**Background**

We run live robot-combat shows and build our own machines. We need one heavyweight combat robot that rams with a fixed spike at one end and cuts with a powered drill at the other, and a hand truck to carry it around the pits. A crew of two looks after it, often with under an hour between bouts. One set is needed this year.

**Goals**

- Keep fighting when flipped, with at least 25 mm under the body either way up.
- Reach 10 km/h, and push a stalled opponent with 500 N on a painted steel floor.
- Open a hole of at least 25 mm in a 3 mm aluminium skin, and back out of a snag.
- Last a five-minute bout.
- Let the crew change a wheel or any drive part within an hour, with hand tools.
- Let one person wheel it about, with its driven wheels clear of the ground for testing.

**Constraints**

- Class limit: 100 kg for the robot. Robot and truck together: 120 kg.
- The robot must pass a 950 mm arena gate.
- An end-on ram of 10 kN on either weapon must leave no lasting bend. Neither should a full-speed ram into the arena wall.
- It gets thrown: allow for three times its weight landing on one wheel.
- Supply is 24 V, to suit our chargers. Radio is 40 MHz, and loss of signal must stop every motor.
- One person must be able to cut the power to every motor by hand, whichever way up it lies, and see whether power is on.
- Both weapon points must be covered in the pits.
- Indoor use, with dust and metal chips.
- Parts and materials: about €4,000, without our own labour.

Our workshop welds, machines, prints and does sheet work. Local firms offer casting, moulding, profile cutting, heat treatment, grinding, plating and circuit boards.

The designer's answer:

## What the fight asks for

At the class limit the robot weighs 981 N. A landing on one wheel is then 2.9 kN. The ram is 10 kN along either weapon. The budget is 95 kg for the robot and 12.5 kg for the truck, 107.5 kg together.

## Fighting either way up

| Question | Chosen | Rejected | Why it loses |
|---|---|---|---|
| Flipped over | Wheels taller than the body | Righting arm | Tipping about the far edge takes 981 N × 0.415 m = 407 N·m, so it needs a strong drive of its own, which adds mass |
| Grip | Four driven wheels | Two, plus skids | Half the weight at friction 0.6 gives 294 N, not 500 |
| Motors | Two, with chains | One per wheel | Two more of the same add 15 kg and save about 6 kg of chains, sprockets and idlers: 95 becomes 104 kg |
| Wheel support | A bearing on each side | Overhung axle | 2.9 kN × 122 mm on a 20 mm bar is 450 MPa, above C45's yield of about 400; in a sideways landing, 2.9 kN × (122 + 0.6 × 150) mm makes 783 MPa, above even 42CrMo4's 750 |
| Drill thrust | Own spindle | Rod held in the gearbox | The ram would go through the gearbox's shaft bearings |

The box is 850 × 830 × 228 mm over its edge trims. The 300 mm tyres pass through slots in deck and floor. The tallest screw heads stand 118.3 mm from the axle plane, which leaves 31.7 mm of ground clearance; only the aerial reaches further, and it folds flat on its spring foot. Carriage-bolt heads bring the width to 842 mm.

## Two gearmotors, four wheels

Each side has a 24 V wheelchair gearmotor: 30 N·m at 200 rpm, and 60 N·m at the controller's 80 A limit. At 200 rpm the tyres run at 3.14 m/s, or 11.3 km/h. A 500 N push needs 37.5 N·m a side, so it lies above the continuous rating but below the limit. At 60 N·m a side the motors could push 800 N; the tyres slip first, at 932 N × 0.6 = 559 N.

A double 18-tooth sprocket drives one 08B chain to each wheel. If one wheel has all of a side's grip, its chain pulls 60 N·m / 36.6 mm = 1.64 kN, against a breaking load near 17.8 kN. An idler on each chain lifts 35 mm in a slot and takes up 12.7 mm of chain, 2% of its length. A spanner reaches it through the floor.

The axles are 20 mm bars with bearing centres 160 mm apart. A straight landing gives 84 N·m at the wheel. With the keyway cut, the section modulus is about 642 mm³, so the stress is 131 MPa; chain pull and torque raise it to about 160. The outer bearing takes 2.2 kN. A sideways landing bends the axle far more: 84 N·m + 0.6 × 2.9 kN × 150 mm × 122 / 160 = 283 N·m, or 441 MPa. C45 would yield at about 400, so the axles are 42CrMo4, quenched and tempered to a yield of 750.

## Getting 10 kN into the frame

A welded steel centre frame carries both weapons, because the crew can straighten and reweld it. Flat beams lead each ram sideways into two inner rails.

- **Drill:** two 3.04 mm beams, 80 mm deep. Each end carries 2.5 kN at 161 mm from the plate's edge. Over 3,243 mm³ that is 124 MPa.
- **Spike:** one 4.76 mm beam, 110 mm deep. 5 kN × 226 mm over about 9,400 mm³ gives 120 MPa, half the yield of S235.

The drill's spindle runs in two taper roller bearings. A ram passes from the rear bearing into the motor flange, whose four M5 screws carry 2.5 kN each, or 176 MPa. Four M6 screws then pass it from the housing to the weapon plate, at 124 MPa. The motor's flatted shaft floats in a slot and gives torque only.

The cutter is 32 mm wide. In aluminium, at 0.1 mm per turn and 800 N/mm², it needs 800 × 0.1 × 32² / 8 = 10 N·m. The motor gives 4 N·m continuously and 20 N·m at its current limit, so cutting comes in bursts. Its controller reverses it out of a snag.

## Pieces for a single machine

One set a year pays for no moulds or dies. Flat parts with their holes cut in one go suit the budget.

| Pieces | Material | Process and what it asks |
|---|---|---|
| Rails, battery tray | S235 sheet | Laser, folded; bend radius equals sheet thickness |
| Weapon plates, beams, posts | S235 | Laser; tabs locate the beams for welding |
| Walls, straps, floor, deck, lid | 5052-H32 | Laser, left flat |
| Edge and corner trims | 6063-T6 angle | Sawn, drilled |
| Hubs, axle spacers, spindle housing | 6061-T6 | Turned; keyways broached |
| Axles | 42CrMo4, quenched and tempered | Turned from bar; keyway milled |
| Idler studs | C45 | Turned from bar |
| Spindle, drill rod, spike | 42CrMo4 | Turned; spindle seats ground, spike hardened |
| Cutter | O1 tool steel | Laser, hardened, lips ground |
| Electrical panels | Phenolic laminate | Milled, drilled |
| Radio box, spike guard | PETG | Printed, openings upward |
| Drill cover | Pine | Two milled halves, glued |
| Truck frame | S235 | Bent tube and laser-cut plate, welded |

Gearmotors, wheels, bearing units, chains, batteries, controllers, fan filters and fasteners are bought. Wheelchair gearmotors and lead batteries were chosen for the €4,000 aim; lighter lithium packs cost more, but lead runs out before a hard bout ends.

## Power that can be pulled from above or below

Two 12 V 17 Ah batteries feed a 300 A fuse. The controllers' limits add up to 80 + 80 + 120 = 280 A. Two pull-out links sit in series, one under a window in the lid and one over a window in the floor, so either cuts the 24 V supply to motors, lamps and mixer; the batteries, the fuse and the charging socket stay live. The receiver has its own 4.8 V pack and switch. The links' loops end 7.5 and 5 mm inside the outer surfaces. One power lamp shows through the lid's perforation, the other through the floor window.

Main leads are 35 mm², drill leads 16 mm² and drive leads 10 mm². The mixer's supply and the drill's signal wire pass over the batteries, between the straps. The radio rides on rubber mounts, and a mixer board is to reverse the throttle for inverted driving; its firmware isn't part of this design yet.

## A truck that lifts the wheels

The robot lies on two pipes with rubber saddles, 11° nose up, and its lowest tyre hangs about 160 mm off the ground. The toe plate has a 90 mm hole, which passes the drill with its 44 × 64 mm cover on. With the robot's weight at its middle, 355 mm behind the truck's axle, and the grips 994 mm behind it, lifting starts at 981 × 355 / 994 = 350 N, plus a share of the truck. One person should lift 250 N at most, so longer handles must put the grips 1,800 mm behind the axle: 981 × 355 / 1,800 = 193 N, which leaves 57 N for the truck's share and a robot heavier at the back. They need more room to turn, and the lift must be weighed. Straight pipes would meet the floor about 1,400 mm behind the axle, so the handles' bend has to be worked out anew, and so has the robot's way off the truck over them.

## Building it, and getting back in

1. Weld, drill and paint the centre frame.
2. Fit inner bearings, axles, gearmotors, chains and wheels, then the outer rails.
3. Fit the spindle unit, built on the bench.
4. Fit walls, spike, floor and electrics.
5. Close with deck, trims and lid; fit the drill rod.

A side wall comes off with its trims after 18 M4 screws. Four M6 screws then free the outer rail with its bearings. The lid opens the centre bay.

## Check against the brief

| Target | Verdict |
|---|---|
| Robot 100 kg; with truck 120 kg | To be tested on the scales. Budget 95 and 107.5 kg; the robot may come out nearer 99 kg |
| Gate 950 mm | Met: 842 mm |
| Clearance 25 mm | To be tested under load; 31.7 mm unloaded, so the tyres may sink 6.7 mm |
| 10 km/h | Met: 11.3 km/h at rated torque |
| Push 500 N | To be tested; needs friction of 0.54 |
| 25 mm hole, backing out | To be tested; cutter 32 mm |
| Ram 10 kN | To be tested; beams and screws hold by calculation, but weapons, rails and welds are unproven |
| Full-speed wall ram | **Missed** |
| Landing on one wheel | To be tested; the axle holds by calculation, with 441 MPa in a sideways landing against a yield of 750, but whether the bought rims, the inner bearings' set screws and the rails' 2.28 mm webs stand the side load of 1.8 kN is unproven and must be worked out |
| Five-minute bout | **Missed** at rated loads: 106 A uses 8.8 Ah, and lead batteries give about 7 to 8 of their 17 Ah at that rate; lighter use to be tested |
| Wheel or drive part in an hour | To be tested |
| Power cut, either way up | Met |
| Seeing that power is on | To be tested; the upper lamp shows only through the lid's small holes |
| 24 V, 40 MHz | Voltage and radio met; charging of the lithium packs to be tested. Between bouts, 8.8 Ah through the 10 A charging fuse takes at least 53 minutes, so a larger fuse and lead, or a spare set of packs, must be worked out |
| Stop on signal loss | To be tested; receiver and controllers have a failsafe, but the mixer's firmware must be written first |
| Covers, wheels clear | Met |
| One person wheels it about | **Missed**: the lift starts at over 350 N, against 250 at most |
| €4,000 | Not costed; bought drives and flat cut parts serve it, but the lithium packs cost more than lead; all parts must be priced before release |

The wall ram carries ½ × 100 × 3.46² = 599 J at the class limit. At 10 kN that needs 60 mm of travel, which the frame doesn't have. The spike's beam will take a lasting bend, which the brief rules out; as drawn, no mass is left for a buffer. Each weapon must slide back on one that stays under 10 kN, with a stroke, over 60 mm, still to be worked out. Lithium iron phosphate packs with cell protection, good for 11 Ah at 106 A (a quarter over the need) and 280 A at peak, must free the mass, and room behind the drill, whose leads meet the battery straps after 43 mm. They cost more, and the chargers must be checked.

One more trade-off remains: a wheel comes out between deck and floor only with its tyre let down. Dust and chips are still an unsolved hazard, as not everything is sealed: the chains run open, and small chips can fall through the lid onto the electrics. Each controller's fan has a foam filter, or it could draw in a chip that shorts the controller and starts a fire; whether the controllers stay cool behind the filters is to be tested. Every terminal still needs an insulating cap, or a chip could short it and start a fire. The caps' shapes have to be worked out with the new packs: over the lead batteries' lugs only 0.35 mm is free under the rubber cover.

The model below doesn't have the lithium packs, longer handles, buffers, caps and faster charging (or spare packs) yet, nor the mixer its firmware, and all of these hold up its release.

design.py (build123d, millimetres) builds the pieces and their assembly, and ends with product, the parts list, where each made piece names the folder of its shop programs. Its other words: bodies: what moves as one, the first standing still; joins: how the copies of a body hold; joints: a tree, each at 0 in the pose drawn; couples: gears, screws, belts and cables; cables: drawn only; order: each copy with the way it comes from, and how far; show: about six seconds of the product at work; yearly: how many are made in a year; spec: the ratings, loads, sizes and flows of such a product; drives: what moves each axis; tools: tool points with their payload. Part 1 of 4:

FILE: design.py
"""An invertible four-wheel-drive heavyweight combat robot with a cutting drill and a fixed spike, lying on its pit truck.
Sizes are in the robot's own frame: x toward the drill, y to its left, z up, the origin in the middle of the box."""
import math

from build123d import *


# Stock
ARMOUR_T, SHEET_T, PLATE_T, BLADE_T, LID_T = 3.04, 2.28, 6.35, 4.76, 3.04
PAD_T = 3  # rubber and foam
BEND_R = SHEET_T
TUBE, TUBE_WALL, TUBE_R = 20, 1.5, 3
TRIM, TRIM_T = 25, 2
CLEAR = {4: 4.5, 5: 5.5, 6: 6.6, 8: 9, 10: 11}  # clearance holes for screws
PITCH = {4: 0.7, 5: 0.8, 6: 1, 8: 1.25, 10: 1.5}
NECK = {6: 6.5, 10: 10.5}  # square holes and slots, for the necks of DIN 603 bolts
RIVET_HOLE, CLINCH_HOLE, RIVET_NUT_HOLE = 4.1, {4: 5.4, 6: 8.7}, 9
LEAD_IN = 0.5

# Box
LENGTH, WIDTH, HEIGHT = 850, 830, 228  # over the trims
SKIN_X, SKIN_Y, SKIN_Z = LENGTH / 2 - TRIM_T, WIDTH / 2 - TRIM_T, HEIGHT / 2 - TRIM_T
FRAME_X, FRAME_Y, FRAME_Z = SKIN_X - ARMOUR_T, SKIN_Y - ARMOUR_T, SKIN_Z - SHEET_T
RIVET_IN = 13  # rivet rows, from the box's edges
ROW_X, ROW_Y, ROW_Z = LENGTH / 2 - RIVET_IN, WIDTH / 2 - RIVET_IN, HEIGHT / 2 - RIVET_IN
SIDE_RIVETS = (-240, 0, 240)
EDGE_SCREWS = (-320, -190, 0, 190, 320)  # with its M4 screws out, a side wall comes off with its trims and strap, for chains and wheels
END_RIVETS, CROSS_RIVETS = (-260, 0, 260), (-365, -310, -105, 105, 310, 365)
CAP_L, CAP_X = 40, 396
CAPS_X = (-CAP_X, CAP_X)
STRAP_W, STRAP_GAP = 38, 22  # the waist strap; on the end walls it stops short of the weapons
CORNER_L = HEIGHT / 2 - TRIM - STRAP_W / 2
CORNER_Z = (STRAP_W + CORNER_L) / 2
SIDE_BOLTS, CORNER_BOLT_X = (-174, 0, 174), 401
CORNER_WASHER_T = 4  # DIN 7349: it keeps the nut off the plain shank under the bolt's neck
END_BOLTS, PLATE_BOLT_Y = (260, 397), 60
SLOT_L, SLOT_IN, SLOT_OUT = 240, 255, 386  # tyre slots
HATCH_X, HATCH_Y, EAR_W = 386, 190, 22  # the opening in the deck, with four ears for the lid
MESH_PITCH, MESH_COUNT, MESH_BAR = (12, 24), (65, 19), 4  # the lid's perforation
LID_L, LID_W = (count * pitch + MESH_BAR for count, pitch in zip(MESH_COUNT, MESH_PITCH))
LID_WINDOWS = (((72, -132), (104, 92)), ((-270, -132), (92, 92)))  # middle and size: over the upper link, over the receiver's switch
EAR_SCREW = (204, 150)
FLANGE_SCREW_Y, LID_SCREWS_X = 210, (-372, 0, 372)
FLOOR_SCREWS_X = (-300, 0, 300)
FLOOR_WINDOW = (110, 96)  # takes a hand to the lower link, when the robot lies on its back
SPANNER_SLOT, SPANNER_Y = (110, 12), 233.5  # in the floor under each idler: a 22 mm spanner swings 55 degrees in it

# Frame
RAIL_Y, RAIL_FLANGE = 228, 32  # the inner rail's face toward the wheels
RAIL_IN = RAIL_Y - SHEET_T
OUTER_Y = 386  # the outer rail's face toward the wheels
OUTER_X, OUTER_NOTCH = FRAME_X - 4, (8, 16)  # it slides out sideways, past the end walls' clinch nuts and strap nuts
POST_W, POST_SCREW, POST_WINDOW = 36, (400, 60), (96, 18)
CROSS_L = 2 * (OUTER_Y - PLATE_T)
TUBE_X, TUBE_Z = FRAME_X - TUBE / 2, FRAME_Z - TUBE / 2
BELLY_X, BELLY_L = 110, 444
BELLY_TOP = -FRAME_Z + SHEET_T + TUBE
PLATE_X, PLATE_WIDE, PLATE_NARROW = FRAME_X - PLATE_T, 150, 112
TAB, TAB_Y, TAB_PLAY = 20, 40, 0.3  # the beams' tabs locate rails and weapon plates for welding; a jig holds tubes and posts
SHAFT_HOLE = 36
GROMMET_AT, GROMMET_HOLE = (388, 72), 10

# Drive
TYRE_D, TYRE_W, TYRE_SHOULDER = 300, 90, 32
BEAD_D, RIM_W, RIM_LIP, RIM_T = 127, 60, 12, 1.5  # 3.50-5 tyre on a 5 inch rim
CHAIN_PITCH, CHAIN_LINKS, CHAIN_ROLLER, CHAIN_H, TEETH = 12.7, 50, 8.51, 11.81, 18  # ISO 606 08B-1
PITCH_R = CHAIN_PITCH / 2 / math.sin(math.pi / TEETH)
CENTRES = (CHAIN_LINKS - TEETH) * CHAIN_PITCH / 2
OUTPUT_Z = -16  # the gearmotors' output shafts
AXLE_X = math.sqrt(CENTRES**2 - OUTPUT_Z**2)
CHAIN_RISE = math.asin(-OUTPUT_Z / CENTRES)
SHAFT_D, KEY, KEY_DEPTH, KEY_TOP = 20, 6, 3.5, 12.8  # DIN 6885 key 6 x 6
UNIT_BOLTS, UNIT_FLANGE, UNIT_RING = 90, 12, (2.3, 33.3)  # UCFL204: bolt spacing, flange, ends of the inner ring
COLLAR_D, COLLAR_L, SPACER_D = 28, 19, 32
SPROCKET_T, SPROCKET_L, SPROCKET_HUB, DOUBLE_L = 7.2, 28, 56, 31  # the motor's sprocket is a double one, for two single chains
ROW_PITCH = DOUBLE_L - SPROCKET_T
COLLAR_Y = RAIL_IN - UNIT_RING[0]
SPROCKET_Y = (COLLAR_Y + COLLAR_L, COLLAR_Y + COLLAR_L + ROW_PITCH)  # inner and outer row of teeth
HUB_Y = SPROCKET_Y[1] + SPROCKET_L
HUB_L, HUB_SEAT, HUB_FLANGE, HUB_D, HUB_BOSS, HUB_PILOT, HUB_SET_Z = 58, 37.2, 12, 90, 46, 40, 10
RIM_PCD, VALVE_R, VALVE_TIP = 70, 52, 34  # the valve points inboard, clear of sprocket and chain, where an air line reaches it through the tyre slot
WHEEL_Y = HUB_Y + HUB_SEAT + RIM_T
AXLE_Y, AXLE_L, AXLE_KEY_L, AXLE_KEY_Y = 190, 196, 100, 294
OUTPUT_KEY_L, OUTPUT_KEY_Y, OUTPUT_END = 32, 258.5, 277
GEAR_HOLES = [(x, z) for x in (-52, 52) for z in (-56, 88.6)]  # the wheelchair gearmotor's 104 x 144.6 mount, about its output
GEAR_BOSSES, GEAR_THICK, WORM_Z, MOTOR_D, MOTOR_END = 50, 76, 58.1, 110, -270
STANDOFF_D, STANDOFF_L = 18, 62
GEAR_Y = RAIL_IN - STANDOFF_L - GEAR_BOSSES / 2
MOTOR_LEADS_X = (-232, -250)
IDLER_X, IDLER_D, IDLER_L, IDLER_LIFT = 90, 32, 39.5, 35  # the whole lift takes up 12.7 of chain: 2% of wear, or a half link
IDLER_Z = OUTPUT_Z * (1 - IDLER_X / AXLE_X) - (PITCH_R + CHAIN_H / 2 + IDLER_D / 2 + 0.1) / math.cos(CHAIN_RISE)
IDLER_PLATE = (44, IDLER_LIFT + 36)
STUD_D, STUD_HEXAGON, STUD_TAP, STUD_DRILL, STUD_L = 16, (22, 9.5), 16, 21, 52.5
STUD_RELIEF = 3  # a counterbore passes the plain shank under the DIN 603 bolt's neck, so that the stud seats on the rail
CLIP_D, CLIP_GROOVE, CLIP_W, CLIP_Z = 23, 12, 1.3, STUD_HEXAGON[1] + IDLER_L + 0.5  # DIN 6799

# Drill. Places along it count from the weapon plate's inner face.
WEAPON_Z = 5
BEARING_D, BEARING_BORE, BEARING_W, SEAT_D = 47, 25, 15, 25.015  # 32005 on an m5 seat
CUP_W, CUP_BORE, CUP_ANGLE, CUP_SHOULDER = 11.5, 37.4, 16, 41
CUPS_Z = (-6, -80)  # the backs of the two outer rings
SHIM_BORE, SHIM_T, SPIGOT_L = 37, 0.5, 6  # DIN 988; the shim is chosen for 0 to 0.05 of end play
HOUSING_D, HOUSING_FLANGE, HOUSING_PILOT, HOUSING_PCD = 68, (94, 14), (46, 9), 80
HOUSING_L, HOUSING_TAP, HOUSING_DRILL = SPIGOT_L + SHIM_T - CUPS_Z[1], 15, 19
NOSE_BORE, CAGE_ROOM = 33, 3
SEAL_D, SEAL_W, SEAL_SEAT, SEAL_LEAD = 40, 7, 7.5, (22.5, 3)  # DIN 3760 A 25 x 40 x 7, in an H8 bore; the cone that leads its lip on
NOSE_D, SPINDLE_NOSE = 24.9, 33  # 25 h11
SPINDLE_D, TAIL_D, SPINDLE_END, DRIVE_SLOT = 32, 22, -95, (8, 13)
PIN_D, ROD_PIN_Z = 5, 20
FLANGE_L, FLANGE_WALL, FLANGE_PCD = 18, 6, (BEARING_D + HOUSING_D) / 2
DRILL_MOTOR_Z, DRILL_MOTOR_D, DRILL_MOTOR_L, DRILL_LEADS_X = -HOUSING_L - FLANGE_L, 45, 130, (12, -12)
DRILL_PILOT, DRILL_PCD, DRILL_TAP, DRILL_SHAFT, DRILL_FLATS = (22, 2), 32, 8, (12, 21), (7.8, 13)  # the gear motor's face and shaft
DRILL_BEAM, DRILL_BEAM_GAP = (80, 40, PLATE_WIDE / 2), 104  # depth, depth at the rails, half length at full depth: two take a ram of 10 kN at 125 MPa
DRILL_BEAMS_Z = (WEAPON_Z + DRILL_BEAM_GAP / 2, WEAPON_Z - DRILL_BEAM_GAP / 2 - ARMOUR_T)
ROD_D, ROD_Z, ROD_L, ROD_SHANK = 16, 3, 238, 32
CUTTER_W, CUTTER_L, CUTTER_TANG, CUTTER_POINT, CUTTER_BEVEL = 32, 68, 28, 12, 50
CUTTER_PINS, CUTTER_PIN_D, CUTTER_SLOT = (8, 20), 4, 5
CUTTER_SIDE = [(0, ROD_D / 2), (CUTTER_TANG, ROD_D / 2), (CUTTER_TANG + 10, CUTTER_W / 2), (CUTTER_L - CUTTER_POINT, CUTTER_W / 2)]
CUTTER_OUTLINE = [*[(x, -y) for x, y in CUTTER_SIDE], (CUTTER_L, 0), *CUTTER_SIDE[::-1]]
CUTTER_Z = ROD_Z + ROD_L - CUTTER_TANG
COVER_L, COVER_W, COVER_H, COVER_EDGE, COVER_END, COVER_CORNER = 94, 44, 64, 1.5, 7, 4.5
COVER_Z = CUTTER_Z + CUTTER_L + COVER_END - COVER_L
COVER_BLADE, COVER_ROD = (32.6, 2.7, COVER_L - COVER_END + 1), (16.4, 8.2, ROD_Z + ROD_L - COVER_Z + 4)  # pockets in each half: width, depth, length
COVER_FLARE, COVER_FLARE_ANGLE, COVER_FLARE_CORNER = 3, 30, 4  # leads the cutter into its pocket
COVER_FLARE_L = COVER_FLARE / math.tan(math.radians(COVER_FLARE_ANGLE))
COVER_PAD, COVER_PAD_X, COVER_PAD_DEPTH = (18, 20), 64, 4.5  # foam, squeezed 30% on the cutter's flats

# Spike
SPIKE_D, SPIKE_L, SPIKE_CONE, SPIKE_SHANK = 25, 454, 40, 100
SOCKET, SOCKET_L, SOCKET_DEPTH, SOCKET_BOLT = 35, 100, 88, 72
GUSSET_L, GUSSET_H = 56, 60
PLATE_WINDOW, PLATE_WINDOW_AT = (46, 32), (53, 30)  # four lighten the spike plate, beside the gussets
RAM_BEAM, BEAM_Z = (110, 60, RAIL_IN - 40), WEAPON_Z - SOCKET / 2  # takes a ram of 10 kN into the inner rails; a harder one bends it, and not the rails
BEAMS = [(BEAM_Z - BLADE_T, BLADE_T), *[(z, ARMOUR_T) for z in DRILL_BEAMS_Z]]  # underside and thickness
SPIKE_X = -PLATE_X + SOCKET_DEPTH
GUARD, GUARD_END = (76, 140, 40), 8
GUARD_SLEEVE, GUARD_GROOVE, GUARD_RING_Z, GUARD_VENT = (34, 40), (30.4, 4), 71, 2.4  # an O-ring 25 x 3, squeezed 10%, grips the spike

# Electrics
BATTERY, BATTERY_POST = (181, 77, 167), (78.5, 26.5, 158)  # 12 V 17 Ah block with M5 terminals
TRAY_L, TRAY_W, TRAY_H, TRAY_WINDOW, RIVET_NUT_HEAD = 248, 156, 30, (150, 56), 1.5
TRAY_TOP = BELLY_TOP + RIVET_NUT_HEAD + SHEET_T
BATTERY_Z = TRAY_TOP + PAD_T
HOOP_W, HOOP_T, HOOP_Y, HOOP_INSIDE, HOOP_H = 30, 2.5, 28, BATTERY[0] / 2 + 0.3, PAD_T + BATTERY[2] + PAD_T - 0.5
PILLAR_D, PILLAR_L, PILLAR_TAP, PILLAR_DRILL, PANEL_T = 14, 106, 16, 21, 8
BUFFER_D, BUFFER_H = 20, 20
LINK_PANEL, LINK_PANEL_Z = ((70, -190), (326, -84)), PILLAR_L - FRAME_Z  # two corners; it lies at half height, with a link on each face
FUSE_PANEL, FUSE_PANEL_Z = ((128, 42), (330, 190)), BUFFER_H - FRAME_Z
PILLARS = [(x, y) for x in (132, 316) for y in (-94, -180)]
FUSE_BUFFERS = [(x, y) for x in (140, 318) for y in (54, 178)]
CABLE_SLOT = ((168, -136), (56, 26))  # in the link panel, from one link to the other
AXLE_NOTCH = ((AXLE_X, -AXLE_Y), (44, 16))  # in its edge, round the end of the right front axle
FOOT_T, PORT_Z = 5, 12  # under the screws of each panel unit; height of its cable ports
MAIN, WEAPON, DRIVE, CHARGE, THIN = 10.5, 7.5, 6, 3, 1.8  # cables of 35, 16, 10, 1.5 and 0.33 mm2
UNITS = {  # size, screw holes, and each port's end, place across it, and cable
    "Link socket": ((40, 76, 36), [(0, -31), (0, 31)], {"in": (1, -13, MAIN), "out": (1, 13, MAIN)}),
    "Main fuse": ((90, 36, 28), [(-22, 0), (22, 0)], {"in": (-1, 0, MAIN), "charge": (-1, 12, CHARGE), "out": (1, 0, MAIN)}),
    "Charge socket": ((48, 18, 56), [(-14, 0), (14, 0)], {"plus": (1, 4, CHARGE), "minus": (1, -4, CHARGE)}),
    "Power lamp": ((34, 30, 18), [(-11, 0), (11, 0)], {"plus": (1, -8, THIN), "minus": (1, 8, THIN)}),
    "Plus block": ((50, 66, 28), [(0, -20), (0, 20)], {"in": (-1, -20, MAIN), "left": (-1, 5, DRIVE), "right": (-1, 20, DRIVE),
                                                       "drill": (1, -20, WEAPON), "upper": (1, 12, THIN), "lower": (1, 19, THIN), "mixer": (1, 26, THIN)}),
    "Minus block": ((50, 66, 28), [(0, -20), (0, 20)], {"in": (-1, -20, MAIN), "right": (-1, 0, DRIVE), "left": (-1, 13, DRIVE), "charge": (-1, 25, CHARGE),
                                                        "drill": (1, 24, WEAPON), "upper": (1, -26, THIN), "lower": (1, -19, THIN), "mixer": (1, -12, THIN)}),
}
LOWER_LINK = (240, -130)
ON_LINK_PANEL = {"Link socket": (95, -143), "Charge socket": (95, -94), "Main fuse": (252, -103), "Power lamp": (296, -142)}
UNDER_LINK_PANEL = {"Link socket": LOWER_LINK, "Power lamp": (282, -128)}
ON_FUSE_PANEL, DRILL_CONTROLLER_AT = {"Plus block": (220, 79), "Minus block": (220, 153)}, (297, 116)
LINK_NOSE, LINK_BODY, LINK_LOOP, LINK_PULL = (14, 44, 18), (22, 52, 26), (17, 19), 95  # the loop's radius and legs: it ends 5 under the skin
CHARGE_MOUTH = (16, 9, 16)
SHELF_X, SHELF_L, SHELF_W = -220, 166, 156
SHELF_BUFFERS = [(SHELF_X + x, y) for x in (-70, 70) for y in (-66, 66)]
SHELF_TOP = -FRAME_Z + BUFFER_H + ARMOUR_T
CONTROLLER, CONTROLLER_Y, CONTROLLER_SCREWS, CONTROLLER_PORTS = (76, 62, 26), 36, [(-29, -24), (29, 24)], (29, 9)
RADIO_AT, RADIO, RADIO_WALL, RADIO_FLOOR = (-339, -114), (104, 140, 48), 2.4, 3
RADIO_Z, RADIO_FEET = BEAM_Z + BUFFER_H, [(x, y) for x in (-24, 24) for y in (-54, 54)]
RADIO_BOSSES = [(x, y) for x in (-40, 40) for y in (-65, 65)]
RADIO_NOTCH, RADIO_WASHER_T = (64, 14), 1.5
RADIO_BUFFERS = [(RADIO_AT[0] + x, RADIO_AT[1] + y) for x, y in RADIO_FEET]
BOARD, BOARD_Y, BOARD_LIFT = (80, 54, 1.6), 32, 9
BOARD_HOLES = [(x, y) for x in (-36, 36) for y in (-23, 8)]
BOARD_PLUGS = {"supply": (-22, 21), "drill": (-8, 21), "left": (8, 21), "right": (22, 21), "receiver": (-18, -21)}
RECEIVER, RECEIVER_AT, PACK, PACK_AT, FOAM, FOAM_Y = (46, 33, 17), (-24, -22), (44, 42, 12), (24, -22), (96, 44, 3), -22
SWITCH_AT, JACK_AT = (34, -30), (34, -8)
AERIAL_AT, AERIAL_D, AERIAL_LEAN, AERIAL_FOOT = (-388, -282), 6, 20, 24
AERIAL_STRAIGHT, AERIAL_R, AERIAL_CURL = 295, 320, 30
AERIAL_STUD, AERIAL_BUSH, WASHER_T = 16, (14, 8, 2), 1.6  # a nylon bush and washer insulate the stud from the deck

# Pit truck: a sack truck on its back, which keeps the drive wheels off the ground
TILT = 11
PIPE_D, PIPE_WALL, PIPE_Y, PIPE_R = 26.9, 2, 180, 80
PIPE_Z = -HEIGHT / 2 - PAD_T - PIPE_D / 2
SADDLE_X, SADDLE_L, SADDLE_LEG = 399, 70, 3  # rubber pads under the cross trims keep the robot from sliding
TOE_X, TOE_W, TOE_TOP = 437, 460, 94
TOE_HOLE = 90  # passes the drill with its cover on
TRUCK_AXLE, TRUCK_TYRE_D, TRUCK_TYRE_W, TRUCK_WHEEL_Y, TRUCK_HUB_L = (306, -285), 260, 85, 243, 75
TRUCK_BEAD_D, TRUCK_RIM_T, TRUCK_GROOVES, CAP_D = 100, 2, 40, 38
TRUCK_VALVE_AT, TRUCK_VALVE_LEAN, TRUCK_VALVE_L = (29, 20), 40, (12, 10)  # rubber foot, brass tip
TRUCK_AXLE_L = 2 * TRUCK_WHEEL_Y + TRUCK_HUB_L + 15
RUNG, RUNG_L, RUNGS_X = (30, 5), 2 * PIPE_Y + PIPE_D, (-420, -150, 120)
BRACKET_X = (190, 410)
TRUCK_SPACER_L = TRUCK_WHEEL_Y - TRUCK_HUB_L / 2 - PIPE_Y - BLADE_T / 2 - 0.5
HANDLE_X, HANDLE_DROP = -540, 20  # where the handles bend down
GRIP_D, GRIP_L, GRIP_END, GRIP_ROUND = 36, 126, 4, 6
SIN_TILT, COS_TILT = math.sin(math.radians(TILT)), math.cos(math.radians(TILT))
CENTRE_H = TRUCK_TYRE_D / 2 - TRUCK_AXLE[0] * SIN_TILT - TRUCK_AXLE[1] * COS_TILT
DROP = math.radians(HANDLE_DROP)
KNEE = (HANDLE_X - PIPE_R * math.sin(DROP), PIPE_Z - PIPE_R * (1 - math.cos(DROP)))
SLOPE = math.radians(HANDLE_DROP + TILT)  # the handles are as long as it takes for their grips to reach the floor
HANDLE_L = (CENTRE_H + KNEE[0] * SIN_TILT + KNEE[1] * COS_TILT - GRIP_ROUND - (GRIP_D / 2 - GRIP_ROUND) * math.cos(SLOPE)) / math.sin(SLOPE) + GRIP_ROUND - GRIP_END
POSE = Location((0, 0, CENTRE_H), (0, -TILT, 0))

LOW, HIGH = (Align.CENTER, Align.CENTER, Align.MIN), (Align.CENTER, Align.CENTER, Align.MAX)
BOTH = (1, -1)


def mirrored(*points):
    """Each point with its images in the other three quarters."""
    return list(dict.fromkeys((a * x, b * y) for x, y in points for a in BOTH for b in BOTH))


def turned(*points):
    """A solid of revolution about z from its half section, as (diameter, z)."""
    with BuildPart() as solid:
        with BuildSketch(Plane.XZ):
            Polygon(*[(d / 2, z) for d, z in points], align=None)
        revolve(axis=Axis.Z)
    return solid.part


def sleeve(outer, bore, length, edge=LEAD_IN):
    with BuildPart() as ring:
        Cylinder(outer / 2, length, align=LOW)
        Cylinder(bore / 2, length, align=LOW, mode=Mode.SUBTRACT)
        if edge:
            chamfer(ring.edges().filter_by(GeomType.CIRCLE), edge)
    return ring.part


def blind_thread(d, tap, drill):
    """Half section of a tapped hole that runs up from z = 0, starting at its drill's point."""
    core = round(d - PITCH[d] + 0.01, 1)
    return [(0, drill + core / 2 / math.tan(math.radians(59))), (core, drill), (core, tap), (d, tap), (d, 0)]


def bolt_circle(diameter, start=45):
    return [tuple(place.position)[:2] for place in PolarLocations(diameter / 2, 4, start).local_locations]


def channel(width, height):
    """Section of folded sheet: the web's outer face lies on y = 0, the flanges rise to height."""
    with BuildSketch() as section:
        with Locations((0, height)):
            RectangleRounded(width, 2 * height, BEND_R + SHEET_T)
            RectangleRounded(width - 2 * SHEET_T, 2 * (height - SHEET_T), BEND_R, mode=Mode.SUBTRACT)
            Rectangle(width, height, align=(Align.CENTER, Align.MIN), mode=Mode.SUBTRACT)
    return section.sketch


def angle_section():
    with BuildSketch() as section:
        Rectangle(TRIM, TRIM_T, align=Align.MIN)
        Rectangle(TRIM_T, TRIM, align=Align.MIN)
    return section.sketch


def box_tube(length):
    with BuildPart() as tube:
        with BuildSketch(Plane.YZ):
            RectangleRounded(TUBE, TUBE, TUBE_R)
            RectangleRounded(TUBE - 2 * TUBE_WALL, TUBE - 2 * TUBE_WALL, TUBE_R - TUBE_WALL, mode=Mode.SUBTRACT)
        extrude(amount=length / 2, both=True)
    return tube.part


def keyway(length):
    return Pos(KEY_TOP / 2, 0, 0) * Solid.make_box(KEY_TOP, KEY, length, Plane((-KEY_TOP / 2, -KEY / 2, 0)))


# ---- Frame

def make_cross_tube():
    with BuildPart() as tube:
        add(box_tube(CROSS_L))
        with Locations(*[(x, TUBE_X - ROW_X, -TUBE / 2) for x in CROSS_RIVETS]):
            Cylinder(RIVET_HOLE / 2, TUBE / 2, mode=Mode.SUBTRACT)
        with Locations(*[(x, -TUBE / 2, TUBE_Z - ROW_Z) for x in END_RIVETS]):
            Cylinder(RIVET_HOLE / 2, TUBE / 2, rotation=(90, 0, 0), mode=Mode.SUBTRACT)
    return tube.part


def make_belly_tube():
    with BuildPart() as tube:
        add(box_tube(BELLY_L))
        with Locations((-HOOP_Y, 0, TUBE / 2), (HOOP_Y, 0, TUBE / 2)):
            Cylinder(RIVET_NUT_HOLE / 2, TUBE / 2, mode=Mode.SUBTRACT)
    return tube.part


def idler_slot():
    with BuildSketch() as slot:
        Rectangle(NECK[10], IDLER_LIFT + NECK[10])
    return slot.sketch


def make_idler_plate():
    """Doubles the rail's web round an idler's slot."""
    with BuildPart() as plate:
        with BuildSketch():
            RectangleRounded(*IDLER_PLATE, 4)
            add(idler_slot(), mode=Mode.SUBTRACT)
        extrude(amount=BLADE_T)
    return plate.part


def make_inner_rail():
    """x runs along the robot and y up; the flanges point toward the centre bay."""
    with BuildPart() as rail:
        with BuildSketch(Plane.YZ):
            add(channel(2 * FRAME_Z, RAIL_FLANGE))
        extrude(amount=FRAME_X - TUBE, both=True)
        Box(2 * FRAME_X, 2 * (FRAME_Z - TUBE), SHEET_T, align=LOW)  # the web runs on between the cross tubes
        with BuildSketch():
            with Locations((-AXLE_X, 0), (AXLE_X, 0), (0, OUTPUT_Z)):
                Circle(SHAFT_HOLE / 2)
            with Locations(*mirrored((AXLE_X, UNIT_BOLTS / 2)), (-UNIT_BOLTS / 2, OUTPUT_Z), (UNIT_BOLTS / 2, OUTPUT_Z)):
                Circle(CLEAR[10] / 2)
            with Locations(*[(x, OUTPUT_Z + z) for x, z in GEAR_HOLES]):
                Circle(CLEAR[8] / 2)
            with Locations(*[(s * IDLER_X, IDLER_Z + IDLER_LIFT / 2) for s in BOTH]):
                add(idler_slot())
            for z, thickness in BEAMS:  # either end takes either weapon's beams
                with Locations((-FRAME_X, z + thickness / 2), (FRAME_X, z + thickness / 2)):
                    Rectangle(2 * (PLATE_T + TAB), thickness + TAB_PLAY)
            with Locations(*[(s * GROMMET_AT[0], GROMMET_AT[1]) for s in BOTH]):
                Circle(GROMMET_HOLE / 2)
            with Locations((-302, -14), (302, -14)):
                RectangleRounded(94, 132, 20)  # lightening windows; beside the chains the web is whole, and guards the hand that pulls a link
        extrude(amount=SHEET_T, mode=Mode.SUBTRACT)
        seats = [(x, FRAME_Z) for x in LID_SCREWS_X] + [(x, -FRAME_Z) for x in FLOOR_SCREWS_X]
        with Locations(*[(x, y, RAIL_Y - FLANGE_SCREW_Y) for x, y in seats]):
            Cylinder(CLINCH_HOLE[6] / 2, 4 * SHEET_T, rotation=(90, 0, 0), mode=Mode.SUBTRACT)
    return rail.part


def make_outer_rail():
    """The flanges point outward, and the side armour closes the section."""
    with BuildPart() as rail:
        with BuildSketch(Plane.YZ):
            add(channel(2 * FRAME_Z, FRAME_Y - OUTER_Y))
        extrude(amount=OUTER_X, both=True)
        with BuildSketch():
            with Locations((-AXLE_X, 0), (AXLE_X, 0)):
                Circle(SHAFT_HOLE / 2)
            with Locations(*mirrored((AXLE_X, UNIT_BOLTS / 2))):
                Circle(CLEAR[10] / 2)
            with Locations((-OUTER_X, 0), (OUTER_X, 0)):
                RectangleRounded(2 * OUTER_NOTCH[0], OUTER_NOTCH[1], 2)
            with Locations(*mirrored(POST_SCREW)):
                Circle(CLEAR[6] / 2)
            with Locations((-84, 0), (84, 0)):
                RectangleRounded(144, 156, 24)  # lightening windows
            with Locations((-310, 0), (310, 0)):
                RectangleRounded(124, 156, 24)
        extrude(amount=SHEET_T, mode=Mode.SUBTRACT)
        with Locations(*[(x, s * FRAME_Z, ROW_Y - OUTER_Y) for x in (*EDGE_SCREWS, *CAPS_X) for s in BOTH]):
            Cylinder(CLINCH_HOLE[4] / 2, 4 * SHEET_T, rotation=(90, 0, 0), mode=Mode.SUBTRACT)
    return rail.part


def make_corner_post():
    """x = 0 is the edge that the end armour lies on."""
    with BuildPart() as post:
        with BuildSketch():
            Rectangle(POST_W, 2 * FRAME_Z, align=(Align.MAX, Align.CENTER))
            with Locations(*[(POST_SCREW[0] - FRAME_X, s * POST_SCREW[1]) for s in BOTH]):
                Circle(6 / 2, mode=Mode.SUBTRACT)  # M6
            with Locations((-POST_W / 2, 0)):
                SlotOverall(*POST_WINDOW, rotation=90, mode=Mode.SUBTRACT)  # lightening window
        extrude(amount=PLATE_T)
    return post.part


def weapon_plate(bore, beams, tapped=(), windows=()):
    """x is up."""
    high = FRAME_Z - TUBE
    half = [(-high, PLATE_NARROW / 2), (-STRAP_W / 2, PLATE_WIDE / 2), (STRAP_W / 2, PLATE_WIDE / 2), (high, PLATE_NARROW / 2)]
    with BuildPart() as plate:
        with BuildSketch():
            Polygon(*[(x, -y) for x, y in half], *half[::-1], align=None)
            with Locations((WEAPON_Z, 0)):
                Circle(bore / 2, mode=Mode.SUBTRACT)
            with Locations((0, -PLATE_BOLT_Y), (0, PLATE_BOLT_Y)):
                Circle(CLEAR[6] / 2, mode=Mode.SUBTRACT)
            for z, thickness in beams:  # each tab lies against the side of its slot that is nearer the weapon, and the weld fills the rest
                middle = z + BLADE_T / 2 if z > WEAPON_Z else z + thickness - BLADE_T / 2
                with Locations((middle, -TAB_Y), (middle, TAB_Y)):
                    Rectangle(BLADE_T + TAB_PLAY, TAB + TAB_PLAY, mode=Mode.SUBTRACT)
            for x, y in tapped:
                with Locations((WEAPON_Z + x, y)):
                    Circle(6 / 2, mode=Mode.SUBTRACT)  # M6
            for middle in windows:
                with Locations(middle):
                    RectangleRounded(*PLATE_WINDOW, 8, mode=Mode.SUBTRACT)
        extrude(amount=PLATE_T)
    return plate.part


HOUSING_SCREWS, FLANGE_SCREWS, DRILL_SCREWS = bolt_circle(HOUSING_PCD), bolt_circle(FLANGE_PCD, 0), bolt_circle(DRILL_PCD)


def make_drill_plate():
    return weapon_plate(HOUSING_PILOT[0] + 0.4, BEAMS[1:], HOUSING_SCREWS)


def make_spike_plate():
    return weapon_plate(SPIKE_D + 1, BEAMS[:1], windows=mirrored(PLATE_WINDOW_AT))


def beam_outline(depth, end, full):
    """x = 0 is the edge on the weapon plate. Two tabs go into that plate, and one into each rail."""
    half = [(0, RAIL_IN), (end, RAIL_IN), (depth, full)]
    with BuildSketch() as outline:
        Polygon(*[(x, -y) for x, y in half], *half[::-1], align=None)
        Rectangle(TAB, 2 * RAIL_Y, align=(Align.MIN, Align.CENTER))
        with Locations((0, -TAB_Y), (0, TAB_Y)):
            Rectangle(PLATE_T - 1, TAB, align=(Align.MAX, Align.CENTER))
    return outline.sketch


def make_drill_beam():
    """One lies flat above the spindle's housing and one below; they are welded on the faces turned away from it."""
    with BuildPart() as beam:
        with BuildSketch():
            add(beam_outline(*DRILL_BEAM))
        extrude(amount=ARMOUR_T)
    return beam.part


def make_spike_socket():
    with BuildPart() as socket:
        Box(SOCKET, SOCKET, SOCKET_L, align=LOW)
        Cylinder(SPIKE_D / 2, SOCKET_DEPTH, align=LOW, mode=Mode.SUBTRACT)
        Cone(SPIKE_D / 2 + 1, SPIKE_D / 2, 1, align=LOW, mode=Mode.SUBTRACT)
        with Locations((0, 0, SOCKET_BOLT)):
            Cylinder(8.5 / 2, SOCKET, rotation=(0, 90, 0), mode=Mode.SUBTRACT)
    return socket.part


def make_ram_beam():
    """Lies flat under the spike's socket."""
    with BuildPart() as beam:
        with BuildSketch():
            add(beam_outline(*RAM_BEAM))
            with Locations((SOCKET_BOLT, 0)):
                Circle(CLEAR[8] / 2, mode=Mode.SUBTRACT)
            with Locations(*[(PLATE_X + x, y) for x, y in RADIO_BUFFERS]):
                Circle(CLEAR[6] / 2, mode=Mode.SUBTRACT)
        extrude(amount=BLADE_T)
    return beam.part


def make_gusset():
    with BuildPart() as gusset:
        with BuildSketch():
            Polygon((6, 0), (GUSSET_L, 0), (GUSSET_L, 6), (6, GUSSET_H), (0, GUSSET_H), (0, 6), align=None)  # the corner clears the socket's weld
        extrude(amount=BLADE_T)
    return gusset.part


# ---- Armour

def make_side_armour():
    with BuildPart() as armour:
        with BuildSketch():
            Rectangle(2 * SKIN_X, 2 * FRAME_Z)
            with Locations(*mirrored(*[(x, ROW_Z) for x in (*SIDE_RIVETS, CAP_X)], (ROW_X, CORNER_Z))):
                Circle(RIVET_HOLE / 2, mode=Mode.SUBTRACT)
            add(side_bolt_holes(), mode=Mode.SUBTRACT)
        extrude(amount=ARMOUR_T)
    return armour.part


def side_bolt_holes():
    with BuildSketch() as holes:
        with Locations(*[(x, 0) for x in SIDE_BOLTS]):
            Rectangle(NECK[6], NECK[6])
        with Locations((-CORNER_BOLT_X, 0), (CORNER_BOLT_X, 0)):
            Rectangle(NECK[10], NECK[10])
    return holes.sketch


def end_armour(bore):
    with BuildPart() as armour:
        with BuildSketch():
            Rectangle(2 * FRAME_Y, 2 * FRAME_Z)
            with Locations(*mirrored(*[(y, ROW_Z) for y in END_RIVETS])):
                Circle(CLEAR[4] / 2, mode=Mode.SUBTRACT)
            with Locations(*mirrored((ROW_Y, CORNER_Z))):
                Circle(CLINCH_HOLE[4] / 2, mode=Mode.SUBTRACT)
            with Locations(*mirrored(*[(y, 0) for y in (PLATE_BOLT_Y, *END_BOLTS)])):
                Rectangle(NECK[6], NECK[6], mode=Mode.SUBTRACT)
            with Locations((0, WEAPON_Z)):
                Circle(bore / 2, mode=Mode.SUBTRACT)
        extrude(amount=ARMOUR_T)
    return armour.part


def make_front_armour():
    return end_armour(HOUSING_PILOT[0] + 2)


def make_rear_armour():
    return end_armour(SPIKE_D + 3)


def make_side_strap():
    with BuildPart() as strap:
        with BuildSketch():
            RectangleRounded(2 * (SKIN_X + ARMOUR_T), STRAP_W, 2)
            add(side_bolt_holes(), mode=Mode.SUBTRACT)
        extrude(amount=ARMOUR_T)
    return strap.part


def make_end_strap():
    """x = 0 is the robot's centre line."""
    with BuildPart() as strap:
        with BuildSketch():
            with Locations((STRAP_GAP, 0)):
                RectangleRounded(SKIN_Y - STRAP_GAP, STRAP_W, 2, align=(Align.MIN, Align.CENTER))
            with Locations(*[(y, 0) for y in (PLATE_BOLT_Y, *END_BOLTS)]):
                Rectangle(NECK[6], NECK[6], mode=Mode.SUBTRACT)
        extrude(amount=ARMOUR_T)
    return strap.part


def edge_trim(length, flat_holes, upright_rivets, upright_d):
    """Angle along x with its corner on the axis; the leg along y lies on deck or floor, and is mitred."""
    with BuildPart() as trim:
        with BuildSketch(Plane.YZ):
            add(angle_section())
        extrude(amount=length / 2, both=True)
        for s in BOTH:
            split(bisect_by=Plane((s * length / 2, 0, 0), z_dir=(-s, -1, 0)))
        with Locations(*[(x, RIVET_IN, 0) for x in flat_holes]):
            Cylinder(CLEAR[4] / 2, 4 * TRIM_T, mode=Mode.SUBTRACT)
        with Locations(*[(x, 0, RIVET_IN) for x in upright_rivets]):
            Cylinder(upright_d / 2, 4 * TRIM_T, rotation=(90, 0, 0), mode=Mode.SUBTRACT)
    return trim.part


def make_long_trim():
    return edge_trim(LENGTH, (*EDGE_SCREWS, *CAPS_X), (*SIDE_RIVETS, *CAPS_X), RIVET_HOLE)


def make_cross_trim():
    """Its rivets fit the cross tube's holes, and have play in trim and skin."""
    return edge_trim(WIDTH, CROSS_RIVETS, END_RIVETS, CLEAR[4])


def short_angle(length, along, inset):
    """Riveted to the side wall by one leg, and screwed by the other; either leg takes either."""
    with BuildPart() as angle:
        with BuildSketch(Plane.YZ):
            add(angle_section())
        extrude(amount=length)
        with Locations((along, inset, 0), Location((along, 0, inset), (90, 0, 0))):
            Cylinder(CLEAR[4] / 2, 4 * TRIM_T, mode=Mode.SUBTRACT)
    return angle.part


def make_corner_trim():
    return short_angle(CORNER_L, CORNER_L / 2, RIVET_IN)


def make_corner_cap():
    return short_angle(CAP_L, LENGTH / 2 - CAP_X, RIVET_IN + TRIM_T)


def deck_outline():
    """What deck and floor share: the tyre slots, and the holes along the edges."""
    with BuildSketch() as sheet:
        Rectangle(2 * SKIN_X, 2 * SKIN_Y)
        with Locations(*mirrored((AXLE_X, (SLOT_IN + SLOT_OUT) / 2))):
            RectangleRounded(SLOT_L, SLOT_OUT - SLOT_IN, 4, mode=Mode.SUBTRACT)
        with Locations(*mirrored(*[(x, ROW_Y) for x in (*EDGE_SCREWS, CAP_X)], *[(ROW_X, y) for y in CROSS_RIVETS])):
            Circle(CLEAR[4] / 2, mode=Mode.SUBTRACT)
    return sheet.sketch


RAIL_LID_SCREWS = [(x, s * FLANGE_SCREW_Y) for s in BOTH for x in LID_SCREWS_X]
EAR_LID_SCREWS = mirrored(EAR_SCREW)
LID_SCREWS = RAIL_LID_SCREWS + EAR_LID_SCREWS
FLOOR_SCREWS = [(x, s * FLANGE_SCREW_Y) for s in BOTH for x in FLOOR_SCREWS_X]
FLOOR_BUFFERS = SHELF_BUFFERS + FUSE_BUFFERS


def make_deck():
    with BuildPart() as deck:
        with BuildSketch():
            add(deck_outline())
            RectangleRounded(2 * HATCH_X, 2 * HATCH_Y, 10, mode=Mode.SUBTRACT)
            with Locations(*mirrored((EAR_SCREW[0], HATCH_Y))):
                SlotCenterToCenter(2 * (HATCH_Y - EAR_SCREW[1]), EAR_W, rotation=90)
            with Locations(*RAIL_LID_SCREWS):
                Circle(CLEAR[6] / 2, mode=Mode.SUBTRACT)
            with Locations(AERIAL_AT):
                Circle(AERIAL_BUSH[1] / 2 + 0.15, mode=Mode.SUBTRACT)
            with Locations(*EAR_LID_SCREWS):
                Circle(CLINCH_HOLE[6] / 2, mode=Mode.SUBTRACT)
        extrude(amount=SHEET_T)
    return deck.part


def make_floor():
    with BuildPart() as floor:
        with BuildSketch():
            add(deck_outline())
            with Locations(LOWER_LINK):
                RectangleRounded(*FLOOR_WINDOW, 12, mode=Mode.SUBTRACT)
            with Locations(*FLOOR_SCREWS, *PILLARS, *FLOOR_BUFFERS):
                Circle(CLEAR[6] / 2, mode=Mode.SUBTRACT)
            with Locations(*mirrored((IDLER_X, SPANNER_Y))):
                RectangleRounded(*SPANNER_SLOT, 3, mode=Mode.SUBTRACT)  # the chains are tensioned from below
        extrude(amount=SHEET_T)
    return floor.part


def mesh_holes():
    grid = [tuple(place.position)[:2] for place in GridLocations(*MESH_PITCH, *MESH_COUNT).local_locations]
    left_out = [*LID_WINDOWS, *[(screw, MESH_PITCH) for screw in LID_SCREWS]]
    return [(x, y) for x, y in grid if not any(abs(x - u) < w / 2 and abs(y - v) < h / 2 for (u, v), (w, h) in left_out)]


def make_lid():
    hole = Wire.make_rect(*[pitch - MESH_BAR for pitch in MESH_PITCH])
    openings = [Pos(at) * hole for at in mesh_holes()] + [Pos(at) * Wire.make_rect(*size) for at, size in LID_WINDOWS]
    openings += [Pos(at) * Wire.make_circle(CLEAR[6] / 2) for at in LID_SCREWS]
    with BuildPart() as lid:
        extrude(Face(Wire.make_rect(LID_L, LID_W), openings), amount=LID_T, dir=(0, 0, 1), clean=False)
    return lid.part


# ---- Wheel drives

def axle_keyway():
    """x = 0 is the middle of the key. The keyway runs out at the outer end, for the dog that drives the outer bearing's ring."""
    with BuildSketch() as slot:
        with Locations((-AXLE_KEY_L / 2, 0)):
            SlotOverall(AXLE_Y + AXLE_L - AXLE_KEY_Y + AXLE_KEY_L / 2 + KEY, KEY, align=(Align.MIN, Align.CENTER))
    return slot.sketch


def make_axle():
    with BuildPart() as axle:
        Cylinder(SHAFT_D / 2, AXLE_L, align=LOW)  # h7, for UCFL204 units
        chamfer(axle.edges().filter_by(GeomType.CIRCLE), 1)
        with BuildSketch(Plane((SHAFT_D / 2, 0, AXLE_KEY_Y - AXLE_Y), x_dir=(0, 0, 1), z_dir=(1, 0, 0))):
            add(axle_keyway())
        extrude(amount=-KEY_DEPTH, mode=Mode.SUBTRACT)
    return axle.part


def make_wheel_hub():
    back, pilot = HUB_SEAT - HUB_FLANGE, HUB_PILOT - 0.2
    with BuildPart() as hub:
        add(turned((SHAFT_D + 1, 0), (HUB_BOSS - 2, 0), (HUB_BOSS, 1), (HUB_BOSS, back), (HUB_D - 2, back), (HUB_D, back + 1), (HUB_D, HUB_SEAT - 1), (HUB_D - 2, HUB_SEAT),
                   (pilot, HUB_SEAT), (pilot, HUB_L - 1), (pilot - 2, HUB_L), (SHAFT_D + 1, HUB_L), (SHAFT_D, HUB_L - 0.5), (SHAFT_D, 0.5)))
        add(keyway(HUB_L), mode=Mode.SUBTRACT)
        with PolarLocations(RIM_PCD / 2, 4, 45):
            Cylinder(8 / 2, HUB_L, align=LOW, mode=Mode.SUBTRACT)  # M8
        with Locations(Location((0, 0, HUB_SET_Z), (0, 90, 0))):
            Cylinder(6 / 2, HUB_BOSS, align=LOW, mode=Mode.SUBTRACT)  # M6, on the key
    return hub.part


def make_shaft_collar():
    return sleeve(COLLAR_D, SHAFT_D + 0.5, COLLAR_L)


def make_axle_spacer():
    with BuildPart() as spacer:
        add(sleeve(SPACER_D, SHAFT_D + 0.5, ROW_PITCH))
        add(keyway(ROW_PITCH), mode=Mode.SUBTRACT)
    return spacer.part


def make_motor_standoff():
    return sleeve(STANDOFF_D, 8.5, STANDOFF_L)


def make_idler_stud():
    """z = 0 lies on the rail. It screws onto a carriage bolt whose neck runs in the rail's slot: a spanner slackens it, lifts it and locks it."""
    (flats, collar), journal, groove_end = STUD_HEXAGON, STUD_D - 0.2, CLIP_Z + CLIP_W + 0.05
    with BuildPart() as stud:
        add(turned(*blind_thread(10, STUD_TAP, STUD_DRILL), (flats - 1, 0), (flats + 5, 1.5), (flats + 5, collar - 1.5), (flats - 1, collar), (journal, collar),
                   (journal, CLIP_Z), (CLIP_GROOVE, CLIP_Z), (CLIP_GROOVE, groove_end), (journal, groove_end), (journal, STUD_L - 0.5), (journal - 1, STUD_L), (0, STUD_L)))
        add(hexagon(flats, STUD_L), mode=Mode.INTERSECT)
        Cylinder(CLEAR[10] / 2, STUD_RELIEF, align=LOW, mode=Mode.SUBTRACT)
    return stud.part


def make_idler_roller():
    return sleeve(IDLER_D, STUD_D, IDLER_L)


# ---- Drill and spike

def make_spindle_housing():
    """Both bearings go into one bore from the rear, packed with grease; the seal in its nose and the motor's flange keep it in."""
    (flange, flange_t), (pilot, pilot_l), seat = HOUSING_FLANGE, HOUSING_PILOT, CUPS_Z[0]
    with BuildPart() as housing:
        add(turned((SEAL_D + 0.6, pilot_l), (pilot - 2, pilot_l), (pilot, pilot_l - 1), (pilot, 0), (flange - 2, 0), (flange, -1), (flange, 1 - flange_t), (flange - 2, -flange_t), (HOUSING_D, -flange_t),
                   (HOUSING_D, 0.5 - HOUSING_L), (HOUSING_D - 1, -HOUSING_L), (BEARING_D + 1, -HOUSING_L), (BEARING_D, 0.5 - HOUSING_L),
                   (BEARING_D, seat), (CUP_SHOULDER, seat), (CUP_SHOULDER, seat + CAGE_ROOM), (NOSE_BORE, seat + CAGE_ROOM),
                   (NOSE_BORE, pilot_l - SEAL_SEAT), (SEAL_D, pilot_l - SEAL_SEAT), (SEAL_D, pilot_l - 1)))
        with Locations(*HOUSING_SCREWS):
            Cylinder(CLEAR[6] / 2, flange_t, align=HIGH, mode=Mode.SUBTRACT)
        with Locations(*[(x, y, -HOUSING_L) for x, y in FLANGE_SCREWS]):
            add(turned(*blind_thread(5, HOUSING_TAP, HOUSING_DRILL), (0, 0)), mode=Mode.SUBTRACT)
    return housing.part


def make_spindle():
    front, rear = CUPS_Z[0] - BEARING_W, CUPS_Z[1] + BEARING_W
    with BuildPart() as spindle:
        add(turned((0, SPINDLE_END), (TAIL_D - 2, SPINDLE_END), (TAIL_D, SPINDLE_END + 1), (TAIL_D, CUPS_Z[1] - 1), (SEAT_D - 2, CUPS_Z[1] - 1), (SEAT_D, CUPS_Z[1]), (SEAT_D, rear),
                   (SPINDLE_D - 1, rear), (SPINDLE_D, rear + 0.5), (SPINDLE_D, front - 0.5), (SPINDLE_D - 1, front), (SEAT_D, front), (SEAT_D, CUPS_Z[0]), (NOSE_D, CUPS_Z[0] + 1),
                   (NOSE_D, SPINDLE_NOSE - SEAL_LEAD[1]), (SEAL_LEAD[0], SPINDLE_NOSE), (ROD_D + 1, SPINDLE_NOSE), (ROD_D, SPINDLE_NOSE - 0.5), (ROD_D, ROD_Z), (0, ROD_Z)))
        with Locations((0, 0, ROD_PIN_Z)):
            Cylinder(PIN_D / 2, SPINDLE_D, rotation=(0, 90, 0), mode=Mode.SUBTRACT)
        with Locations((0, 0, SPINDLE_END)):
            Box(DRIVE_SLOT[0], SPINDLE_D, DRIVE_SLOT[1], align=LOW, mode=Mode.SUBTRACT)  # the flats of the motor's shaft float in it, and give torque only
    return spindle.part


def make_motor_flange():
    """z = 0 is the motor's face. Its spigot centres it in the bearings' bore, and takes the drill's thrust from the rear bearing."""
    spigot, top, pilot = BEARING_D - 0.04, FLANGE_L + SPIGOT_L, DRILL_PILOT[0]
    with BuildPart() as flange:
        add(turned((pilot + 1, 0), (HOUSING_D - 1, 0), (HOUSING_D, 0.5), (HOUSING_D, FLANGE_L - 0.5), (HOUSING_D - 1, FLANGE_L), (spigot, FLANGE_L), (spigot, top - 0.5), (spigot - 1, top),
                   (CUP_SHOULDER, top), (CUP_SHOULDER, FLANGE_WALL), (pilot, FLANGE_WALL), (pilot, 0.5)))
        with Locations(*FLANGE_SCREWS):
            Cylinder(CLEAR[5] / 2, FLANGE_L, align=LOW, mode=Mode.SUBTRACT)
        with Locations(*DRILL_SCREWS):
            Cylinder(CLEAR[4] / 2, FLANGE_WALL, align=LOW, mode=Mode.SUBTRACT)
    return flange.part


def make_drill_rod():
    shank = ROD_D - 0.05
    with BuildPart() as rod:
        add(turned((0, 0), (shank - 2, 0), (shank, 1), (shank, ROD_SHANK), (ROD_D, ROD_SHANK + 1), (ROD_D, ROD_L - 1), (ROD_D - 2, ROD_L), (0, ROD_L)))
        with Locations((0, 0, ROD_L)):
            Box(CUTTER_SLOT, ROD_D, CUTTER_TANG, align=HIGH, mode=Mode.SUBTRACT)
        with Locations((0, 0, ROD_PIN_Z - ROD_Z)):
            Cylinder(PIN_D / 2, ROD_D, rotation=(0, 90, 0), mode=Mode.SUBTRACT)
        with Locations(*[(0, 0, ROD_L - CUTTER_TANG + z) for z in CUTTER_PINS]):
            Cylinder(CUTTER_PIN_D / 2, ROD_D, rotation=(0, 90, 0), mode=Mode.SUBTRACT)
    return rod.part


def cutter_lips():
    """Each cutting edge, with the metal on its left, and the face that its bevel leaves whole."""
    point, heel = (CUTTER_L, 0), CUTTER_L - CUTTER_POINT
    return [((heel, -CUTTER_W / 2), point, 0), (point, (heel, CUTTER_W / 2), BLADE_T)]


def make_cutter():
    """A spade bit along x; its two lips are bevelled from opposite faces."""
    with BuildPart() as cutter:
        with BuildSketch():
            Polygon(*CUTTER_OUTLINE, align=None)
            with Locations(*[(x, 0) for x in CUTTER_PINS]):
                Circle(CUTTER_PIN_D / 2, mode=Mode.SUBTRACT)
        extrude(amount=BLADE_T)
        for start, end, z in cutter_lips():
            inward = (Vector(end) - Vector(start)).normalized().rotate(Axis.Z, 90)
            normal = inward * math.sin(math.radians(CUTTER_BEVEL)) + Vector(0, 0, 1 if z else -1) * math.cos(math.radians(CUTTER_BEVEL))
            split(bisect_by=Plane((*start, z), z_dir=normal))
    return cutter.part


def make_drill_cover():
    """One of two halves, along x from its open end; z = 0 is the glued face."""
    with BuildPart() as half:
        with BuildSketch(Plane.YZ):
            RectangleRounded(COVER_W, COVER_H / 2, COVER_EDGE, align=(Align.CENTER, Align.MAX))
        extrude(amount=COVER_L)
        for width, depth, length in (COVER_BLADE, COVER_ROD):
            with BuildSketch():
                RectangleRounded(2 * length, width, COVER_CORNER)
            extrude(amount=-depth, mode=Mode.SUBTRACT)
        with BuildSketch(Plane.XY.offset(-COVER_BLADE[1])):
            RectangleRounded(2 * COVER_FLARE_L, COVER_BLADE[0], COVER_FLARE_CORNER)
        extrude(amount=math.hypot(COVER_FLARE_L, COVER_FLARE), dir=(-COVER_FLARE_L, 0, -COVER_FLARE), mode=Mode.SUBTRACT)
        with BuildSketch():
            with Locations((COVER_PAD_X, 0)):
                RectangleRounded(*COVER_PAD, COVER_CORNER)
        extrude(amount=-COVER_PAD_DEPTH, mode=Mode.SUBTRACT)
    return half.part


def make_cover_pad():
    return pad(*[side - 0.4 for side in COVER_PAD], PAD_T, COVER_CORNER)


def make_spike():
    shank = SPIKE_D - 0.3
    with BuildPart() as spike:
        add(turned((0, 0), (shank - 3, 0), (shank, 1.5), (shank, SPIKE_SHANK), (SPIKE_D, SPIKE_SHANK + 1), (SPIKE_D, SPIKE_L - SPIKE_CONE), (2, SPIKE_L), (0, SPIKE_L)))
        with Locations((0, 0, SOCKET_DEPTH - SOCKET_BOLT)):
            Cylinder(8.5 / 2, SPIKE_D, rotation=(0, 90, 0), mode=Mode.SUBTRACT)
    return spike.part

def make_spike_guard():
    top, bore = GUARD[2] + GUARD_SLEEVE[1], SPIKE_D + 0.4
    groove, low, high = GUARD_GROOVE[0], GUARD_RING_Z - GUARD_GROOVE[1] / 2, GUARD_RING_Z + GUARD_GROOVE[1] / 2
    with BuildPart() as guard:
        Box(*GUARD, align=LOW)
        fillet(guard.edges().filter_by(Axis.Z), 8)
        chamfer(guard.edges().filter_by(Plane.XY), 2)
        Cylinder(GUARD_SLEEVE[0] / 2, top, align=LOW)
        add(turned((0, 0), (GUARD_VENT, 0), (GUARD_VENT, GUARD_END - 0.2), (bore, GUARD_END + SPIKE_CONE - 0.2), (bore, top - 1), (bore + 2, top), (0, top)), mode=Mode.SUBTRACT)  # the socket is vented at its tip
        add(turned((0, low), (groove, low), (groove, high), (0, high + groove / 2)), mode=Mode.SUBTRACT)  # its roof slopes, to print without support
    return guard.part


# ---- Battery mount and panels

def make_battery_tray():
    with BuildPart() as tray:
        with BuildSketch(Plane.YZ):
            add(channel(TRAY_W + 2 * SHEET_T, TRAY_H))
        extrude(amount=TRAY_L / 2, both=True)
        with Locations(*mirrored((BELLY_X, HOOP_Y))):
            Cylinder(CLEAR[6] / 2, SHEET_T, align=LOW, mode=Mode.SUBTRACT)
        with BuildSketch():
            with GridLocations(0, BATTERY[1], 1, 2):
                RectangleRounded(*TRAY_WINDOW, 12)  # lightening windows: each battery stands on the rim of one
        extrude(amount=SHEET_T, mode=Mode.SUBTRACT)
    return tray.part


def make_battery_strap():
    inside, outside, top = HOOP_INSIDE, HOOP_INSIDE + HOOP_T, HOOP_H + HOOP_T
    half = [(TRAY_L / 2, 0), (TRAY_L / 2, HOOP_T), (outside, HOOP_T), (outside, top)]
    with BuildPart() as strap:
        with BuildSketch(Plane.XZ) as section:
            Polygon(*half, *[(-x, z) for x, z in half[::-1]], (-inside, 0), (-inside, HOOP_H), (inside, HOOP_H), (inside, 0), align=None)
            for x, z, radius in ((outside, HOOP_T, HOOP_T), (inside, HOOP_H, HOOP_T), (inside, 0, 2 * HOOP_T), (outside, top, 2 * HOOP_T)):
                fillet([v for v in section.vertices() if math.dist((abs(v.X), v.Y), (x, z)) < 0.01], radius)
        extrude(amount=HOOP_W / 2, both=True)
        with Locations((-BELLY_X, 0), (BELLY_X, 0)):
            Cylinder(CLEAR[6] / 2, HOOP_T, align=LOW, mode=Mode.SUBTRACT)
    return strap.part


def pad(length, width, thickness, corner=3):
    with BuildPart() as sheet:
        with BuildSketch():
            RectangleRounded(length, width, corner)
        extrude(amount=thickness)
    return sheet.part


def make_tray_pad():
    return pad(BATTERY[0] - 4, TRAY_W - 6, PAD_T)


def make_battery_cover():
    """Pads the straps, and its four flaps keep the metal lid off the terminals."""
    with BuildPart() as cover:
        with BuildSketch():
            RectangleRounded(2 * BELLY_X, TRAY_W + 4, 8)
            with Locations((-BELLY_X, 0), (BELLY_X, 0)):
                RectangleRounded(2 * BELLY_X - BATTERY[0] + 2, 2 * HOOP_Y + HOOP_W, 0.5, mode=Mode.SUBTRACT)  # snug round the straps' legs
        extrude(amount=PAD_T)
    return cover.part


def make_radio_foam():
    return pad(*FOAM)


def make_pillar():
    end = [*blind_thread(6, PILLAR_TAP, PILLAR_DRILL), (PILLAR_D - 1, 0), (PILLAR_D, 0.5)]
    return turned(*end, *[(d, PILLAR_L - z) for d, z in end[::-1]])


def unit_screws(places):
    return [(u + x, v + y) for name, (u, v) in places.items() for x, y in UNITS[name][1]]


LINK_PANEL_SCREWS = unit_screws(ON_LINK_PANEL) + unit_screws(UNDER_LINK_PANEL)
FUSE_PANEL_SCREWS = unit_screws(ON_FUSE_PANEL) + [(DRILL_CONTROLLER_AT[0] - y, DRILL_CONTROLLER_AT[1] + x) for x, y in CONTROLLER_SCREWS]


def panel(corners, feet, screws, openings=()):
    (x0, y0), (x1, y1) = corners
    with BuildPart() as board:
        with BuildSketch():
            with Locations((x0, y0)):
                RectangleRounded(x1 - x0, y1 - y0, 6, align=Align.MIN)
            with Locations(*feet):
                Circle(CLEAR[6] / 2, mode=Mode.SUBTRACT)
            with Locations(*screws):
                Circle(4 / 2, mode=Mode.SUBTRACT)  # M4
            for middle, size in openings:
                with Locations(middle):
                    RectangleRounded(*size, 6, mode=Mode.SUBTRACT)
        extrude(amount=PANEL_T)
    return board.part


def make_link_panel():
    return panel(LINK_PANEL, PILLARS, LINK_PANEL_SCREWS, (CABLE_SLOT, AXLE_NOTCH))


def make_fuse_panel():
    return panel(FUSE_PANEL, FUSE_BUFFERS, FUSE_PANEL_SCREWS)


SHELF_SCREWS = [(x, s * CONTROLLER_Y + y) for s in BOTH for x, y in CONTROLLER_SCREWS]


def make_controller_shelf():
    with BuildPart() as shelf:
        with BuildSketch():
            RectangleRounded(SHELF_L, SHELF_W, 8)
            with Locations(*[(x - SHELF_X, y) for x, y in SHELF_BUFFERS]):
                Circle(CLEAR[6] / 2, mode=Mode.SUBTRACT)
            with Locations(*SHELF_SCREWS):
                Circle(CLINCH_HOLE[4] / 2, mode=Mode.SUBTRACT)
        extrude(amount=ARMOUR_T)
    return shelf.part


def make_radio_box():
    long, wide, high = RADIO
    with BuildPart() as box:
        with BuildSketch():
            RectangleRounded(long, wide, 5)
        extrude(amount=high)
        with BuildSketch(Plane.XY.offset(RADIO_FLOOR)):
            RectangleRounded(long - 2 * RADIO_WALL, wide - 2 * RADIO_WALL, 5 - RADIO_WALL)
        extrude(amount=high, mode=Mode.SUBTRACT)
        for places, top in ((RADIO_BOSSES, high), ([(x, BOARD_Y + y) for x, y in BOARD_HOLES], RADIO_FLOOR + BOARD_LIFT)):
            with Locations(*[(x, y, top) for x, y in places]):
                Cylinder(4, top, align=HIGH)
                Cylinder(2.3 / 2, 9.5, align=HIGH, mode=Mode.SUBTRACT)  # for 2.9 tapping screws
        with Locations(*RADIO_FEET):
            Cylinder(CLEAR[6] / 2, RADIO_FLOOR, align=LOW, mode=Mode.SUBTRACT)
        with Locations((0, wide / 2, high)):
            Box(RADIO_NOTCH[0], 3 * RADIO_WALL, RADIO_NOTCH[1], align=HIGH, mode=Mode.SUBTRACT)  # way out for the leads
        with Locations((RECEIVER_AT[0], -wide / 2, high)):
            Box(8, 3 * RADIO_WALL, RADIO_NOTCH[1], align=HIGH, mode=Mode.SUBTRACT)  # and for the aerial
    return box.part


def make_radio_lid():
    with BuildPart() as lid:
        with BuildSketch():
            RectangleRounded(RADIO[0], RADIO[1], 5)
            with Locations(*RADIO_BOSSES):
                Circle(3.4 / 2, mode=Mode.SUBTRACT)
            with Locations(SWITCH_AT):
                Circle(6.3 / 2, mode=Mode.SUBTRACT)
            with Locations(JACK_AT):
                Circle(8.3 / 2, mode=Mode.SUBTRACT)
        extrude(amount=RADIO_FLOOR)
    return lid.part
